To: Clutch systems design
Subject: Kick-off, self-centring clutch release bearing

Our car customer needs a push-type clutch release bearing for a manual gearbox. The fork pushes it along the guide tube against the spinning fingers of the diaphragm spring. Engine and gearbox never line up exactly, and a bearing that stays off centre wears the fingers. Ours must find their axis by itself.

**Volume and cost:** 300,000 a year, at no more than 3.50 euros each ex works.

**Neighbours (fixed)**
- Guide tube: steel, 31 mm diameter, straight for 40 mm. Stroke 8 mm. Clearance on diameter 0.05 to 0.25 mm at room temperature; it must not grip in the cold.
- Fork: 59 mm wide over its two tips, with a 39 mm opening. The tips need 10 mm of height, swing included. They are crowned hard steel and press 27 mm either side of the axis. The bearing must follow the fork back and not turn with the engine.
- Fork face: 22 mm behind the finger contact, ±0.5 mm.
- Fingers: contact between 41 and 44 mm diameter.

**Duty**
- Release load up to 3 kN, speed up to 8,000 rpm.
- 600,000 releases of one second at 3 kN and 3,000 rpm.
- Wear at the fork face no more than 0.2 mm in that life.
- Axis offset up to 0.8 mm in any direction. With no release load on, the side force that starts centring is 30 to 120 N, so that the bearing moves when dragged but stays put when shaken.

**Environment:** -40 to 120 °C, clutch dust and some road splash. No service; it is changed with the clutch.

**Size and mass:** it must pass inside a 76 mm circle about the tube, be no longer than 40 mm, and weigh no more than 220 g.

Processes and suppliers are open.

---

Heights are measured from the nose, where the fingers touch, towards the gearbox.

**1. What the loads ask for**
Each fork tip pushes with 1.5 kN. The thrust should go through steel from fork to fingers, and not through plastic. At 3,000 rpm, 600,000 one-second releases make 30 million turns.

**2. Let the bearing float, and hold it by friction**
A bearing fixed to its sleeve at 0.8 mm offset rubs the fingers along 2π × 0.8 = 5 mm in every turn, or 0.25 m/s at 3,000 rpm. A rubber mount gives way, but keeps pushing back towards the wrong axis. I therefore clamp the bearing's cover against a carrier plate with a light spring. The fingers drag it to their axis, and friction keeps it there.

The cover's hole is 38.4 mm on a 36.4 mm sleeve, which gives 1 mm of shift each way. The inner ring's bore is 39 mm, so 0.3 mm remains when the hole's edge stops the shift.

**3. Turn the inner ring**
The fingers press between 41 and 44 mm, just outside the sleeve. A turning outer ring would start beyond 52 mm and need an inward flange to reach them. The inner ring reaches them directly: its nose is flat from 41.4 to 43.4 mm.

A flat thrust bearing carries 3 kN easily but gives no radial hold, and here the fingers must pull the bearing sideways. Deep ball grooves do both jobs.

- The 39 mm bore, 2 mm of wall each side and a 6 mm ball give a 49 mm pitch circle.
- Thirteen balls carry on average 3,000 / (13 × sin 28°) = 490 N each.
- The grooves are 1.4 mm deep. With the inner ring pushed aside, the gap is 52.2 − 45.8 = 6.4 mm, enough to fill the balls in. At 1.5 mm depth it would be 6.0 mm, with nothing to spare.
- The groove radius is 0.53 of the ball. With 0.05 mm radial play the contact starts at about 21°, and the shoulder's edge lies at 56°, which leaves room for the contact to climb under load.

**4. Take the fork on one folded plate**
The outer ring's rear seat has a mean radius of 28 mm, nearly under the fork's pressure at 27 mm. With the bearing shifted 1 mm, the lever is 2 mm. The ear is 17.4 mm wide and 1.5 mm thick, so the stress is 1,500 × 2 / (17.4 × 1.5² / 6) = 460 MPa. The core of case-hardened 16MnCr5 yields at about 600 MPa, so it takes a single push; fatigue over 600,000 releases must still be worked out. Its hard skin resists the fork's tips.

A glass-filled plastic carrier kept to 60 MPa would need 1.5 × √(460/60) = 4.2 mm. That puts the fork face at 24.8 mm, outside 22 ± 0.5.

To bring the bearing back with the fork, the ears turn up beside the tips and end in hooks. Riveted clips would need about 8 mm of flange outside the fork, which reaches 29.5 + 8 = 37.5 mm and uses up nearly all of the 38 mm radius allowed. They also add parts, and so cost. The folded ears span 66.8 mm and leave 11 mm under the hooks. The upturned ends flank the fork and stop the plate after about 10° of turning, if the fork's sides run straight behind its tips.

**5. Make the sleeve in plastic, on the plate**
PA6-GF30 moulded round the plate's collar needs no fastener, which serves the cost aim. In steel, the same sleeve would weigh about 42 g instead of 7 g and bring the unit to 225 g.

The 31.15 mm bore runs on two 4 mm lands, 22.5 mm over both, so it cocks by atan(0.15/22.5) = 0.4°. A 0.15 mm deep store between them takes grease when the unit is fitted to the tube.

**6. Find a spring for a 1.1 mm gap**
Two faces slip, at a friction coefficient of 0.1 to 0.2 when greased. For 30 to 120 N, the clamp must lie between 30/(2 × 0.1) = 150 N and 120/(2 × 0.2) = 300 N. Coil springs do not fit between the inner ring's end and the cover. A disc spring does: 52 mm outside, 0.8 mm thick, pressed 0.5 mm flatter. The disc-spring formula gives about 230 N, and 165 to 270 N for 0.2 mm less or more. A slit ring in the sleeve's groove carries it.

The clamp also stops the cover turning: 45 N × 0.025 m is about 1 Nm, far above the drag of balls and grease.

**7. Seal without rubbing**
The inner ring's shoulder passes the seals at π × 0.0458 × 8,000/60 = 19 m/s. A rubbing lip would heat and wear, so the fluororubber lips stand 0.2 mm off over 1.6 mm of length, and grease fills the gap.

**8. Making 300,000 a year**
- Carrier plate: progressive die, collar notches broached, then case-hardened, phosphated and oiled. One sheet thickness, thinned to 0.75 mm only in the drawn collar; inside bend radius 2.25 mm.
- Guide sleeve: injection-moulded with the plate as insert, then reamed at both lands. Two slides form the groove, and the shallow store strips off the core pin.
- Cover: DC01 sheet, 0.6 mm, deep-drawn, restruck, pierced and zinc-plated; soft enough to roll its rim.
- Preload spring: blanked from spring strip, coned, hardened and tempered.
- Retaining ring: blanked from hard spring strip.
- Rings: 100Cr6, forged, turned, hardened, ground and honed. Seats and raceways need grinding stock.
- Cage: PA6-GF30, moulded, with pockets open to one side.
- Seals: rubber pressed and cured on stamped steel washers.
- Bought: 6 mm bearing balls and polyurea grease for -40 to 160 °C.

**9. Order of assembly**
1. Mould the sleeve on the hardened plate and ream its lands. Mould the seals on their inserts.
2. Lay the inner ring off centre in the outer ring and fill in the balls.
3. Centre the ring, spread the balls and snap the cage on from the rear.
4. Add 1.3 g of grease and press in both seals.
5. Grease both faces of the cover's bottom with 0.3 g and lay it on the plate.
6. Put on the disc spring, then push the retaining ring up the sleeve's ramp into its groove.
7. Press the bearing into the cover, nose outward, and roll the rim over the outer ring.
8. Check centring force, drag, noise and height.

**10. Check against the brief**
- Tube clearance: met while the sleeve is dry, 0.15 mm nominal and 0.11 to 0.23 mm over the scatter. In moist air PA6-GF30 swells by roughly 0.1 to 0.2 %, which widens the bore by 0.03 to 0.06 mm, and only 0.02 mm is left for that. The loosest sleeves would then be over, so a plastic that swells less has to be chosen before release. The clearance must not start below 0.11 mm, because -40 °C takes up to about 0.09 mm. A 31.2 mm bore used as moulded would scatter from 0.11 to 0.28 mm, 0.03 mm over. The two lands are therefore moulded 0.05 mm smaller, at 31.06 to 31.23 mm, and a reamer opens the tight ones to at least 31.11 mm, which costs one more operation. The store is sunk 0.15 mm below the lands as moulded, so the smaller bore makes it no harder to strip off the core pin; reaming takes at most 0.025 mm of that depth.
- No grip in the cold: 0.02 mm left by that estimate; to be tested.
- Stroke 8 mm: met. The 24 mm sleeve plus 8 mm uses 32 mm of the 40 mm tube. The unit has no end stops; the pedal system sets the stroke.
- Fork: room met. The flat between the ears is 59.3 mm, the height 11 mm, and the sleeve's outside 36.7 mm in the 39 mm opening. The hooks overlap each tip by 1.4 mm. The stop against turning depends on how straight the fork's sides run; to be tested.
- Fork face: met, 22.1 mm, and about 0.13 mm less once the bearing's play is taken up.
- Finger contact: met, 41.4 to 43.4 mm.
- Offset 0.8 mm: met, 1 mm.
- Side force: 33 to 108 N over the spring's scatter, by calculation; to be tested. It depends on the grease. Under 3 kN the plate's friction adds 300 to 600 N, so the bearing centres at first light contact and not at full load.
- 3 kN: to be tested. Most of the thrust enters the thin outer ring at the two ears and pulls it slightly oval. I estimate 2,800 MPa at the balls there, with the edge of the contact patch only 2 to 8° inside the shoulder's edge. The cover's bottom sees about 100 MPa if only the ears' width bears, against a yield near 200 MPa.
- 8,000 rpm, temperature, dust and splash: to be tested. The lip gap trades some tightness for cool running.
- Life: estimated at 800,000 releases, but not shown; the rating life needs a sum with the uneven ball load under the ears. To be tested.
- Fork-face wear: to be tested.
- Envelope: met. The ear corners lie on a 69 mm circle, and the length is 34.6 mm.
- Mass: met, 190 g.
- Cost: not costed; every piece and operation must be priced against the 3.50 euros before release. The one-piece plate and the moulded-on sleeve serve it.

design.py (build123d, millimetres) builds the pieces and their assembly, and ends with product, the parts list, where each made piece names the folder of its shop programs. Its other words: bodies: what moves as one, the first standing still; joins: how the copies of a body hold; joints: a tree, each at 0 in the pose drawn; holds_by: the pair that keeps a setting, or hand, or load; flexible: thin and springy; stops: copies that meet at the end of a range; couples: gears, screws, belts and cables; order: each copy with the way it comes from, and how far; show: about six seconds of the product at work; set: formed after fitting; planet: wheels on a carrier; part_of: the larger machine; yearly: how many are made in a year; spec: the ratings, loads, sizes and flows of such a product; tolerances: datums, sizes and fits that matter, by piece.

FILE: design.py
"""Self-centring clutch release bearing. It lies on its nose; the rear (gearbox side) is up.

All pieces but the seals, their inserts and the balls have their origin on the axis, level with the nose.
"""
from math import cos, radians, tan

from build123d import *


# Ball bearing
BALL_D, BALLS, PITCH_D = 6, 13, 49
BALL_Z = 10
RACE_R, RACE_DEPTH = 0.53 * BALL_D, 1.4  # the balls bear inside the shoulders at full thrust, also under the ears
RADIAL_PLAY = 0.05  # the cover's grip and heat take up 0.02 of it
INNER_BORE, INNER_LENGTH, NOSE_R = 39, 17.4, 1.2
OUTER_D, OUTER_FRONT, OUTER_REAR = 58.5, 3, 20
EDGE = 0.3  # chamfer on the inner ring's rear edges
INNER_D = PITCH_D - BALL_D + 2 * RACE_DEPTH
OUTER_BORE = PITCH_D + BALL_D - 2 * RACE_DEPTH
RACE_OFFSET = RACE_R - BALL_D / 2 - RADIAL_PLAY / 4  # from the pitch circle to a raceway's centre

# Cage
CAGE_WALL, CAGE_BACK, POCKET_D = 2.4, 1, 6.15
CLAW_REACH, CLAW_GAP, CLAW_ROOT = 1.15, 3.8, 2.8  # reach and root: from the balls' plane

# Seals: their lips run with a gap, since the inner ring passes them at up to 19 m/s
SEAL_T, SEAL_OFFSET = 1.2, 4.7  # offset: from the balls' plane to a seal's inner face
SEAL_GROOVE_D, SEAL_MOUTH_D, SEAL_ENTRY_D = 54.7, 54.2, 55.2  # the entry clears the seal's rim
MOUTH_LAND, MOUTH_LEAD = 0.3, 0.8
SEAL_SQUEEZE, RIM_LEAD, RIM_BACK = 0.2, 0.8, 0.2
LIP_GAP, LIP_H, LIP_T = 0.2, 2, 0.8
INSERT_D, INSERT_BORE, INSERT_T = 53.2, 47, 0.4  # it lands on the outer ring's shoulder

# Cover
COVER_CORNER = 0.8
COVER_T, COVER_FIT, COVER_LIP_D = 0.6, 0.04, 55.5
COVER_BORE = OUTER_D - COVER_FIT
SHIFT = 1  # self-centring travel from the middle

PLATE_D, PLATE_FLATS, PLATE_T = 57.5, 45.4, 1.5
EAR_SPAN, EAR_W, EAR_ROOT_R = 66.8, 17.4, 5
HOOK_W, HOOK_ROOT_R = 4.4, 1
HOOK_REACH = 5.3  # the die needs a leg of one thickness beyond the bend
EAR_H, FORK_ROOM = 7.5, 11  # heights of the ears' shoulders and of the room under the hooks
CORNER_R = 0.8
BEND_R = 1.5 * PLATE_T  # ears and hooks: this steel cracks in a tighter bend
COLLAR_BORE, COLLAR_H, NOTCH_W, NOTCH_H = 33.4, 2.5, 4, 1.5
FORK_W = EAR_SPAN - 2 * (PLATE_T + BEND_R)  # the flat between the ears takes a fork up to this wide
PLATE_Z = OUTER_REAR + COVER_T
FORK_Z = PLATE_Z + PLATE_T

BORE = 31.15  # sliding fit on the 31 mm guide tube
SLEEVE_D, SLEEVE_EDGE_R, LEAD_IN = 36.7, 0.8, 1
SLEEVE_FRONT, SLEEVE_REAR, FRONT_LEAD_IN = 6, 30, 0.5
LAND = 4  # the bore is cylindrical over this length at each end
RIB_Z = 17  # a low rib parts the grease store between the lands
STORE_DEPTH, STORE_RAMP, RIB_H = 0.15, 1, 0.1  # gentle, so that the core pin and the guide tube pass
SLEEVE_TIP_D, SEAT_D, SEAT_LAND = 34.2, 36.4, 2  # a ramp opens the retaining ring; land and seat centre the spring
GROOVE_D, GROOVE_W, GROOVE_LEAD = 34.8, 0.9, 0.2
DRAFT = 0.6
COVER_HOLE = SEAT_D + 2 * SHIFT  # its edge meets the sleeve and ends the shift

# Preload spring, drawn free: pressed flatter by PRELOAD, it clamps the cover to the plate with about 230 N
SPRING_D, SPRING_BORE, SPRING_T, SPRING_CONE, PRELOAD = 52, 36.7, 0.8, 6, 0.5
SPRING_RISE = (SPRING_D - SPRING_BORE) / 2 * tan(radians(SPRING_CONE))
SPRING_DEPTH = SPRING_T / cos(radians(SPRING_CONE))
SPRING_Z = OUTER_REAR + PRELOAD - SPRING_RISE - SPRING_DEPTH

# Retaining ring, drawn free: smaller than its groove, so that it grips
RETAINER_D, RETAINER_BORE, RETAINER_T, RETAINER_SLIT = 39.4, 34.5, 0.8, 2
GROOVE_Z = SPRING_Z - RETAINER_T


def plate_outline(length):
    """The disc with its four reliefs, and the ears laid out flat to that length."""
    with BuildSketch() as outline:
        Circle(PLATE_D / 2)
        Rectangle(PLATE_FLATS, PLATE_D + 1, mode=Mode.INTERSECT)
        fillet(outline.vertices().filter_by(lambda v: abs(v.Y) > EAR_W / 2), CORNER_R)
        Rectangle(length, EAR_W)
        fillet(outline.vertices().filter_by(lambda v: abs(v.Y) < EAR_W / 2 + 0.1 and abs(v.X) < PLATE_D / 2), EAR_ROOT_R)
    return outline.sketch


def make_carrier_plate():
    outside, hook_top = EAR_SPAN / 2, FORK_Z + FORK_ROOM + PLATE_T
    bend_start = FORK_W / 2
    with BuildPart() as ear:
        # The upturned end flanks the fork's tip, and the hook reaches over it
        with BuildSketch(Plane.XZ) as side:
            Polygon((bend_start - 1, PLATE_Z), (outside, PLATE_Z), (outside, hook_top), (outside - HOOK_REACH, hook_top),
                    (outside - HOOK_REACH, hook_top - PLATE_T), (outside - PLATE_T, hook_top - PLATE_T),
                    (outside - PLATE_T, FORK_Z), (bend_start - 1, FORK_Z), align=None)
            fillet(side.vertices().group_by(Axis.X)[-2], BEND_R)
            fillet(side.vertices().group_by(Axis.X)[-1], BEND_R + PLATE_T)
        extrude(amount=EAR_W / 2, both=True)
        # Shoulders beside the hook
        with BuildSketch(Plane.YZ) as front:
            Rectangle(EAR_W, FORK_Z + EAR_H, align=(Align.CENTER, Align.MIN))
            Rectangle(HOOK_W, hook_top + 1, align=(Align.CENTER, Align.MIN))
            shoulders = front.vertices().group_by(Axis.Y)[1].sort_by(Axis.X)
            fillet(shoulders[1:3], HOOK_ROOT_R)
            fillet(shoulders[::3], CORNER_R)
        extrude(amount=outside, mode=Mode.INTERSECT)
        fillet(ear.edges().filter_by(Axis.Z).group_by(Axis.X)[0], CORNER_R)
    with BuildPart() as plate:
        with BuildSketch(Plane.XY.offset(PLATE_Z)):
            add(plate_outline(FORK_W))
        extrude(amount=PLATE_T)
        with PolarLocations(0, 2):
            add(ear.part)
        # Drawn collar, half as thick as the sheet
        with BuildSketch(Plane.XY.offset(FORK_Z)):
            Circle((COLLAR_BORE + PLATE_T) / 2)
        extrude(amount=COLLAR_H)
        Hole(COLLAR_BORE / 2)
        # Two notches key the sleeve
        with BuildSketch(Plane.XY.offset(FORK_Z + COLLAR_H)):
            Rectangle(SLEEVE_D, NOTCH_W)
        extrude(amount=-NOTCH_H, mode=Mode.SUBTRACT)
    return plate.part


def sleeve_body():
    """The sleeve with the plate's room filled in."""
    r, store, seat, outside = BORE / 2, BORE / 2 + STORE_DEPTH, SEAT_D / 2, SLEEVE_D / 2
    bore_front, bore_rear, groove_rear = SLEEVE_FRONT + FRONT_LEAD_IN, SLEEVE_REAR - LEAD_IN, GROOVE_Z + GROOVE_W
    with BuildPart() as body:
        with BuildSketch(Plane.XZ) as section:
            Polygon((r + FRONT_LEAD_IN, SLEEVE_FRONT), (SLEEVE_TIP_D / 2, SLEEVE_FRONT), (seat, GROOVE_Z - SEAT_LAND),  # ramp
                    (seat, GROOVE_Z), (GROOVE_D / 2, GROOVE_Z), (GROOVE_D / 2, groove_rear),  # the retaining ring's groove
                    (seat - GROOVE_LEAD, groove_rear), (seat, groove_rear + GROOVE_LEAD), (seat, PLATE_Z),  # the spring's seat
                    (outside, FORK_Z), (outside - (SLEEVE_REAR - FORK_Z) * tan(radians(DRAFT)), SLEEVE_REAR),
                    (r + LEAD_IN, SLEEVE_REAR), (r, bore_rear), (r, bore_rear - LAND),  # rear land
                    (store, RIB_Z + STORE_RAMP), (store - RIB_H, RIB_Z), (store, bore_front + LAND + STORE_RAMP),  # grease store
                    (r, bore_front + LAND), (r, bore_front), align=None)  # front land
            fillet(section.vertices().group_by(Axis.Y)[-1].sort_by(Axis.X)[-1], SLEEVE_EDGE_R)
        revolve(axis=Axis.Z)
    return body.part


def make_guide_sleeve():
    with BuildPart() as sleeve:
        add(sleeve_body())
        add(make_carrier_plate(), mode=Mode.SUBTRACT)
    return sleeve.part


def make_cover():
    """A cup over the outer ring. Its bottom floats on the plate."""
    with BuildPart() as cover:
        with Locations((0, 0, OUTER_FRONT)):
            Cylinder(COVER_BORE / 2, OUTER_REAR - OUTER_FRONT, align=(Align.CENTER, Align.CENTER, Align.MIN))
        fillet(cover.edges().sort_by(Axis.Z)[-1], COVER_CORNER)
        fillet(cover.edges().sort_by(Axis.Z)[0], COVER_T)
        room = cover.part
        offset(amount=COVER_T)
        add(room, mode=Mode.SUBTRACT)
        with Locations((0, 0, OUTER_FRONT)):  # mouth, inside the rolled lip
            Hole(COVER_LIP_D / 2, OUTER_FRONT)
        Hole(COVER_HOLE / 2)
    return cover.part


def make_preload_spring():
    """A disc spring. Its bore stands on the retaining ring, and its rim presses on the cover's bottom."""
    with BuildPart() as spring:
        with BuildSketch(Plane.XZ):
            Polygon((SPRING_BORE / 2, SPRING_Z), (SPRING_D / 2, SPRING_Z + SPRING_RISE),
                    (SPRING_D / 2, OUTER_REAR + PRELOAD), (SPRING_BORE / 2, SPRING_Z + SPRING_DEPTH), align=None)
        revolve(axis=Axis.Z)
    return spring.part


def make_retaining_ring():
    """Slit, so that it opens on the sleeve's ramp and springs into the groove."""
    with BuildPart() as ring:
        with BuildSketch(Plane.XY.offset(GROOVE_Z)) as outline:
            Circle(RETAINER_D / 2)
            Circle(RETAINER_BORE / 2, mode=Mode.SUBTRACT)
            Rectangle(RETAINER_D, RETAINER_SLIT, align=(Align.MIN, Align.CENTER), mode=Mode.SUBTRACT)
            fillet(outline.vertices(), RETAINER_T / 2)
        extrude(amount=RETAINER_T)
    return ring.part


def make_outer_ring():
    land_end = SEAL_OFFSET + SEAL_T + MOUTH_LAND
    with BuildPart() as ring:
        with BuildSketch(Plane.XZ) as section:
            Polygon((SEAL_ENTRY_D / 2, OUTER_FRONT), (OUTER_D / 2, OUTER_FRONT), (OUTER_D / 2, OUTER_REAR), (SEAL_ENTRY_D / 2, OUTER_REAR),
                    (SEAL_ENTRY_D / 2, BALL_Z + land_end + MOUTH_LEAD), (SEAL_MOUTH_D / 2, BALL_Z + land_end),  # cones lead the seals in
                    (SEAL_MOUTH_D / 2, BALL_Z - land_end), align=None)
            corners = section.vertices().group_by(Axis.X)[-1].sort_by(Axis.Y)
            chamfer(corners[0], COVER_T)  # both clear the cover's radii
            chamfer(corners[1], COVER_CORNER)
            with Locations((OUTER_BORE / 2, BALL_Z)):  # shoulders
                Rectangle(SEAL_MOUTH_D - OUTER_BORE, 2 * SEAL_OFFSET, align=(Align.MIN, Align.CENTER))
            with Locations((0, BALL_Z)), GridLocations(0, 2 * SEAL_OFFSET + SEAL_T, 1, 2):  # seal grooves
                Rectangle(SEAL_GROOVE_D, SEAL_T, mode=Mode.SUBTRACT)
            with Locations((PITCH_D / 2 - RACE_OFFSET, BALL_Z)):  # raceway
                Circle(RACE_R, mode=Mode.SUBTRACT)
        revolve(axis=Axis.Z)
    return ring.part


def make_inner_ring():
    with BuildPart() as ring:
        with BuildSketch(Plane.XZ) as section:
            Polygon((INNER_BORE / 2, 0), (INNER_D / 2, 0), (INNER_D / 2, INNER_LENGTH), (INNER_BORE / 2, INNER_LENGTH), align=None)
            fillet(section.vertices().group_by(Axis.Y)[0], NOSE_R)  # meets the diaphragm fingers
            chamfer(section.vertices().group_by(Axis.Y)[-1], EDGE)
            with Locations((PITCH_D / 2 + RACE_OFFSET, BALL_Z)):  # raceway
                Circle(RACE_R, mode=Mode.SUBTRACT)
        revolve(axis=Axis.Z)
    return ring.part


def make_cage():
    """A crown whose claws snap over the balls from the rear."""
    tips, back = BALL_Z - CLAW_REACH, BALL_Z + POCKET_D / 2 + CAGE_BACK
    with BuildPart() as gap:
        with BuildSketch(Plane.YZ.offset(PITCH_D / 2)) as section:
            with Locations((0, tips)):
                Trapezoid(CLAW_GAP, CLAW_REACH + CLAW_ROOT, 90 - 2 * DRAFT, align=(Align.CENTER, Align.MIN))
            fillet(section.vertices().group_by(Axis.Y)[-1], CAGE_BACK)
        extrude(amount=CAGE_WALL, both=True)
    with BuildPart() as cage:
        with BuildSketch(Plane.XZ):
            with Locations((PITCH_D / 2, back)):
                Trapezoid(CAGE_WALL, back - tips, 90 - DRAFT, align=(Align.CENTER, Align.MIN), rotation=180)
        revolve(axis=Axis.Z)
        with Locations((0, 0, BALL_Z)), PolarLocations(PITCH_D / 2, BALLS):  # pockets
            Sphere(POCKET_D / 2, rotation=(0, 90, 0), mode=Mode.SUBTRACT)
        with PolarLocations(0, BALLS, start_angle=180 / BALLS):  # gaps that let the claws spring
            add(gap.part, mode=Mode.SUBTRACT)
    return cage.part


def make_seal_insert():
    with BuildPart() as insert:
        with BuildSketch():
            Circle(INSERT_D / 2)
            Circle(INSERT_BORE / 2, mode=Mode.SUBTRACT)
        extrude(amount=INSERT_T)
    return insert.part


def make_seal():
    """The inner face lies at z = 0. The rim's bead stands clear of the insert, so that it gives as it snaps in."""
    rim, lip = SEAL_GROOVE_D / 2 + SEAL_SQUEEZE, INNER_D / 2 + LIP_GAP
    with BuildPart() as seal:
        with BuildSketch(Plane.XZ):
            Polygon((INSERT_D / 2, 0), (INSERT_D / 2 + RIM_BACK, 0), (rim, RIM_LEAD), (rim, SEAL_T - RIM_BACK), (rim - RIM_BACK, SEAL_T),
                    (lip + 2 * LIP_T, SEAL_T), (lip + LIP_T, LIP_H), (lip, LIP_H), (lip, INSERT_T), (INSERT_D / 2, INSERT_T), align=None)
        revolve(axis=Axis.Z)
    return seal.part


def make_ball():
    with BuildPart() as ball:
        Sphere(BALL_D / 2)
    return ball.part


ball_places = [Pos(0, 0, BALL_Z) * place for place in PolarLocations(PITCH_D / 2, BALLS).locations]
seal_places = [Location((0, 0, BALL_Z - SEAL_OFFSET), (180, 0, 0)), Location((0, 0, BALL_Z + SEAL_OFFSET))]

if __name__ == "__main__":
    ball, seal, insert = make_ball(), make_seal(), make_seal_insert()
    assembly = Compound(children=[
        Location() * make_carrier_plate(),  # Carrier plate-1
        Location() * make_guide_sleeve(),  # Guide sleeve-1
        Location() * make_preload_spring(),  # Preload spring-1
        Location() * make_retaining_ring(),  # Retaining ring-1
        Location() * make_cover(),  # Cover-1
        Location() * make_outer_ring(),  # Outer ring-1
        Location() * make_inner_ring(),  # Inner ring-1
        Location() * make_cage(),  # Cage-1
        *[place * ball for place in ball_places],  # Ball
        *[place * seal for place in seal_places],  # Seal
        *[place * insert for place in seal_places],  # Seal insert
    ])

THRUST = 3000  # N, the greatest release load
GREASE = "polyurea grease NLGI 2, -40 to 160 C"  # not drawn
CAGE_RATIO = (1 - BALL_D / PITCH_D) / 2
BALL_RATIO = -CAGE_RATIO * (PITCH_D + BALL_D) / BALL_D
UP, DOWN, CENTRE = [0, 0, 1], [0, 0, -1], [0, 0, BALL_Z]
balls = [f"Ball-{n + 1}" for n in range(BALLS)]
to_gap = {name: (180 - n * 360 / BALLS) % 360 - 180 for n, name in enumerate(balls)}
fill = [{"put": [name], "path": [[-RACE_DEPTH - 0.1, 0, 0], [0, 0, 15]], "aside": {"Inner ring-1": [-BALL_D / 2, 0, 0]},
         "turn": {"at": CENTRE, "axis": UP, "angle": to_gap[name]}} for name in sorted(balls, key=lambda name: -abs(to_gap[name]))]

product = {
    "name": "Self-centring clutch release bearing",
    "yearly": 300000,
    "part_of": "car gearbox and clutch",
    "pieces": {
        "Carrier plate": {"folder": "carrier_plate", "material": "case-hardening steel 16MnCr5", "finish": "#4c3c22 steel"},
        "Guide sleeve": {"folder": "guide_sleeve", "material": "PA6-GF30", "finish": "#84361c plastic"},
        "Preload spring": {"folder": "preload_spring", "material": "spring steel", "finish": "blackened steel", "flexible": True},
        "Retaining ring": {"folder": "retaining_ring", "material": "spring steel", "finish": "blackened steel"},
        "Cover": {"folder": "cover", "material": "steel DC01", "finish": "zinc steel", "set": True},
        "Outer ring": {"folder": "outer_ring", "material": "bearing steel 100Cr6", "finish": "steel"},
        "Inner ring": {"folder": "inner_ring", "material": "bearing steel 100Cr6", "finish": "steel"},
        "Cage": {"folder": "cage", "material": "PA6-GF30", "finish": "#d8cfae plastic"},
        "Seal": {"folder": "seal", "material": "rubber FKM", "finish": "black rubber"},
        "Seal insert": {"folder": "seal_insert", "material": "steel DC01", "finish": "steel"},
        "Ball": {"bought": f"BALL {BALL_D}"},
    },
    "bodies": {
        "carrier": ["Carrier plate-1", "Guide sleeve-1", "Preload spring-1", "Retaining ring-1"],
        "bearing": ["Cover-1", "Outer ring-1", "Seal-1", "Seal-2", "Seal insert-1", "Seal insert-2"],
        "inner ring": ["Inner ring-1"],
        "cage": ["Cage-1"],
        **{name.lower(): [name] for name in balls},
    },
    "joins": [
        ["Guide sleeve-1", "Carrier plate-1", "overmould"],
        ["Retaining ring-1", "Guide sleeve-1", "snap"],
        ["Cover-1", "Outer ring-1", "crimp"],  # a light fit locates the ring, and the rolled lip holds it
        *[[f"Seal-{n}", f"Seal insert-{n}", "overmould"] for n in (1, 2)],
        *[[f"Seal-{n}", "Outer ring-1", "snap"] for n in (1, 2)],
        *[["Cage-1", name, "snap"] for name in balls],  # the balls roll freely behind the claws, and no thrust passes here
    ],
    # The whole unit also slides 8 mm along the gearbox's guide tube; that is no piece of it, so the stroke has no joint
    "joints": [
        {"name": "centring", "type": "slide", "on": "carrier", "moves": "bearing", "at": [0, 0, PLATE_Z], "axis": [0, 1, 0],
         "range": [-SHIFT, SHIFT], "holds_by": ["Preload spring-1", "Cover-1"]},
        {"name": "spin", "type": "hinge", "on": "bearing", "moves": "inner ring", "at": CENTRE, "axis": UP},
        {"name": "orbit", "type": "hinge", "on": "bearing", "moves": "cage", "at": CENTRE, "axis": UP},
        # Under thrust each ball's axis tilts by the contact angle, about 28 degrees
        *[{"name": f"roll {name}", "type": "hinge", "on": "cage", "moves": name.lower(), "at": list(place.position), "axis": UP}
          for name, place in zip(balls, ball_places)],
    ],
    "stops": [{"joint": "centring", "at": end, "between": ["Cover-1", "Guide sleeve-1"]} for end in (-SHIFT, SHIFT)],
    "couples": [
        {"follows": "orbit", "drive": "spin", "ratio": CAGE_RATIO, "friction": True, "planet": True, "between": ["Ball-1", "Outer ring-1"]},
        *[{"follows": f"roll {name}", "drive": "spin", "ratio": BALL_RATIO, "friction": True, "planet": True,
           "between": [name, "Inner ring-1"]} for name in balls],
    ],
    "order": [
        {"put": ["Carrier plate-1"]},
        {"put": ["Guide sleeve-1"], "from": UP, "travel": 25},  # moulded in place on the plate
        {"put": ["Cover-1"], "from": DOWN, "travel": 20, "grease": f"0.3 g of {GREASE}, on both faces of its bottom"},
        {"put": ["Preload spring-1"], "from": DOWN, "travel": 20},
        {"put": ["Retaining ring-1"], "from": DOWN, "travel": 20},
        *[{"group": f"seal {n}", "steps": [{"put": [f"Seal insert-{n}"]}, {"put": [f"Seal-{n}"], "from": way, "travel": 5}]}
          for n, way in ((1, DOWN), (2, UP))],  # moulded in place on their inserts
        {"group": "ball bearing", "steps": [
            {"put": ["Outer ring-1"]},
            {"put": ["Inner ring-1"], "from": DOWN, "travel": 20},
            *fill,
            {"put": ["Cage-1"], "from": UP, "travel": 15, "grease": f"1.3 g of {GREASE}, between the balls"},
            {"put": ["@seal 1"], "from": DOWN, "travel": 10},
            {"put": ["@seal 2"], "from": UP, "travel": 10}]},
        {"put": ["@ball bearing"], "from": DOWN, "travel": 25},  # then the cover's rim is rolled in
    ],
    "spec": {"size": [EAR_SPAN, COVER_BORE + 2 * COVER_T, FORK_Z + FORK_ROOM + PLATE_T], "grams": 190,
             "use": "vehicle", "celsius": [-40, 120], "rpm": 8000,
             "loads": [{"on": "Inner ring-1", "newtons": THRUST, "way": UP}]},  # the fork's tips take it up at both ears
    "tolerances": {"Guide sleeve": {"features": [
        *[{"at": [BORE / 2, 0, z], "size": [-0.04, 0.08]} for z in (SLEEVE_FRONT + LAND / 2, SLEEVE_REAR - LAND / 2)],  # the lands, tight ones reamed
        {"at": [GROOVE_D / 2, 0, GROOVE_Z + GROOVE_W / 2], "size": [-0.12, 0.12]}]}},  # the floor that the retaining ring grips
    "show": [{"move": {"spin": 360, "centring": SHIFT}, "seconds": 2}, {"move": {"spin": 720, "centring": -SHIFT}, "seconds": 2},
             {"move": {"spin": 1080, "centring": 0}, "seconds": 2}],
}
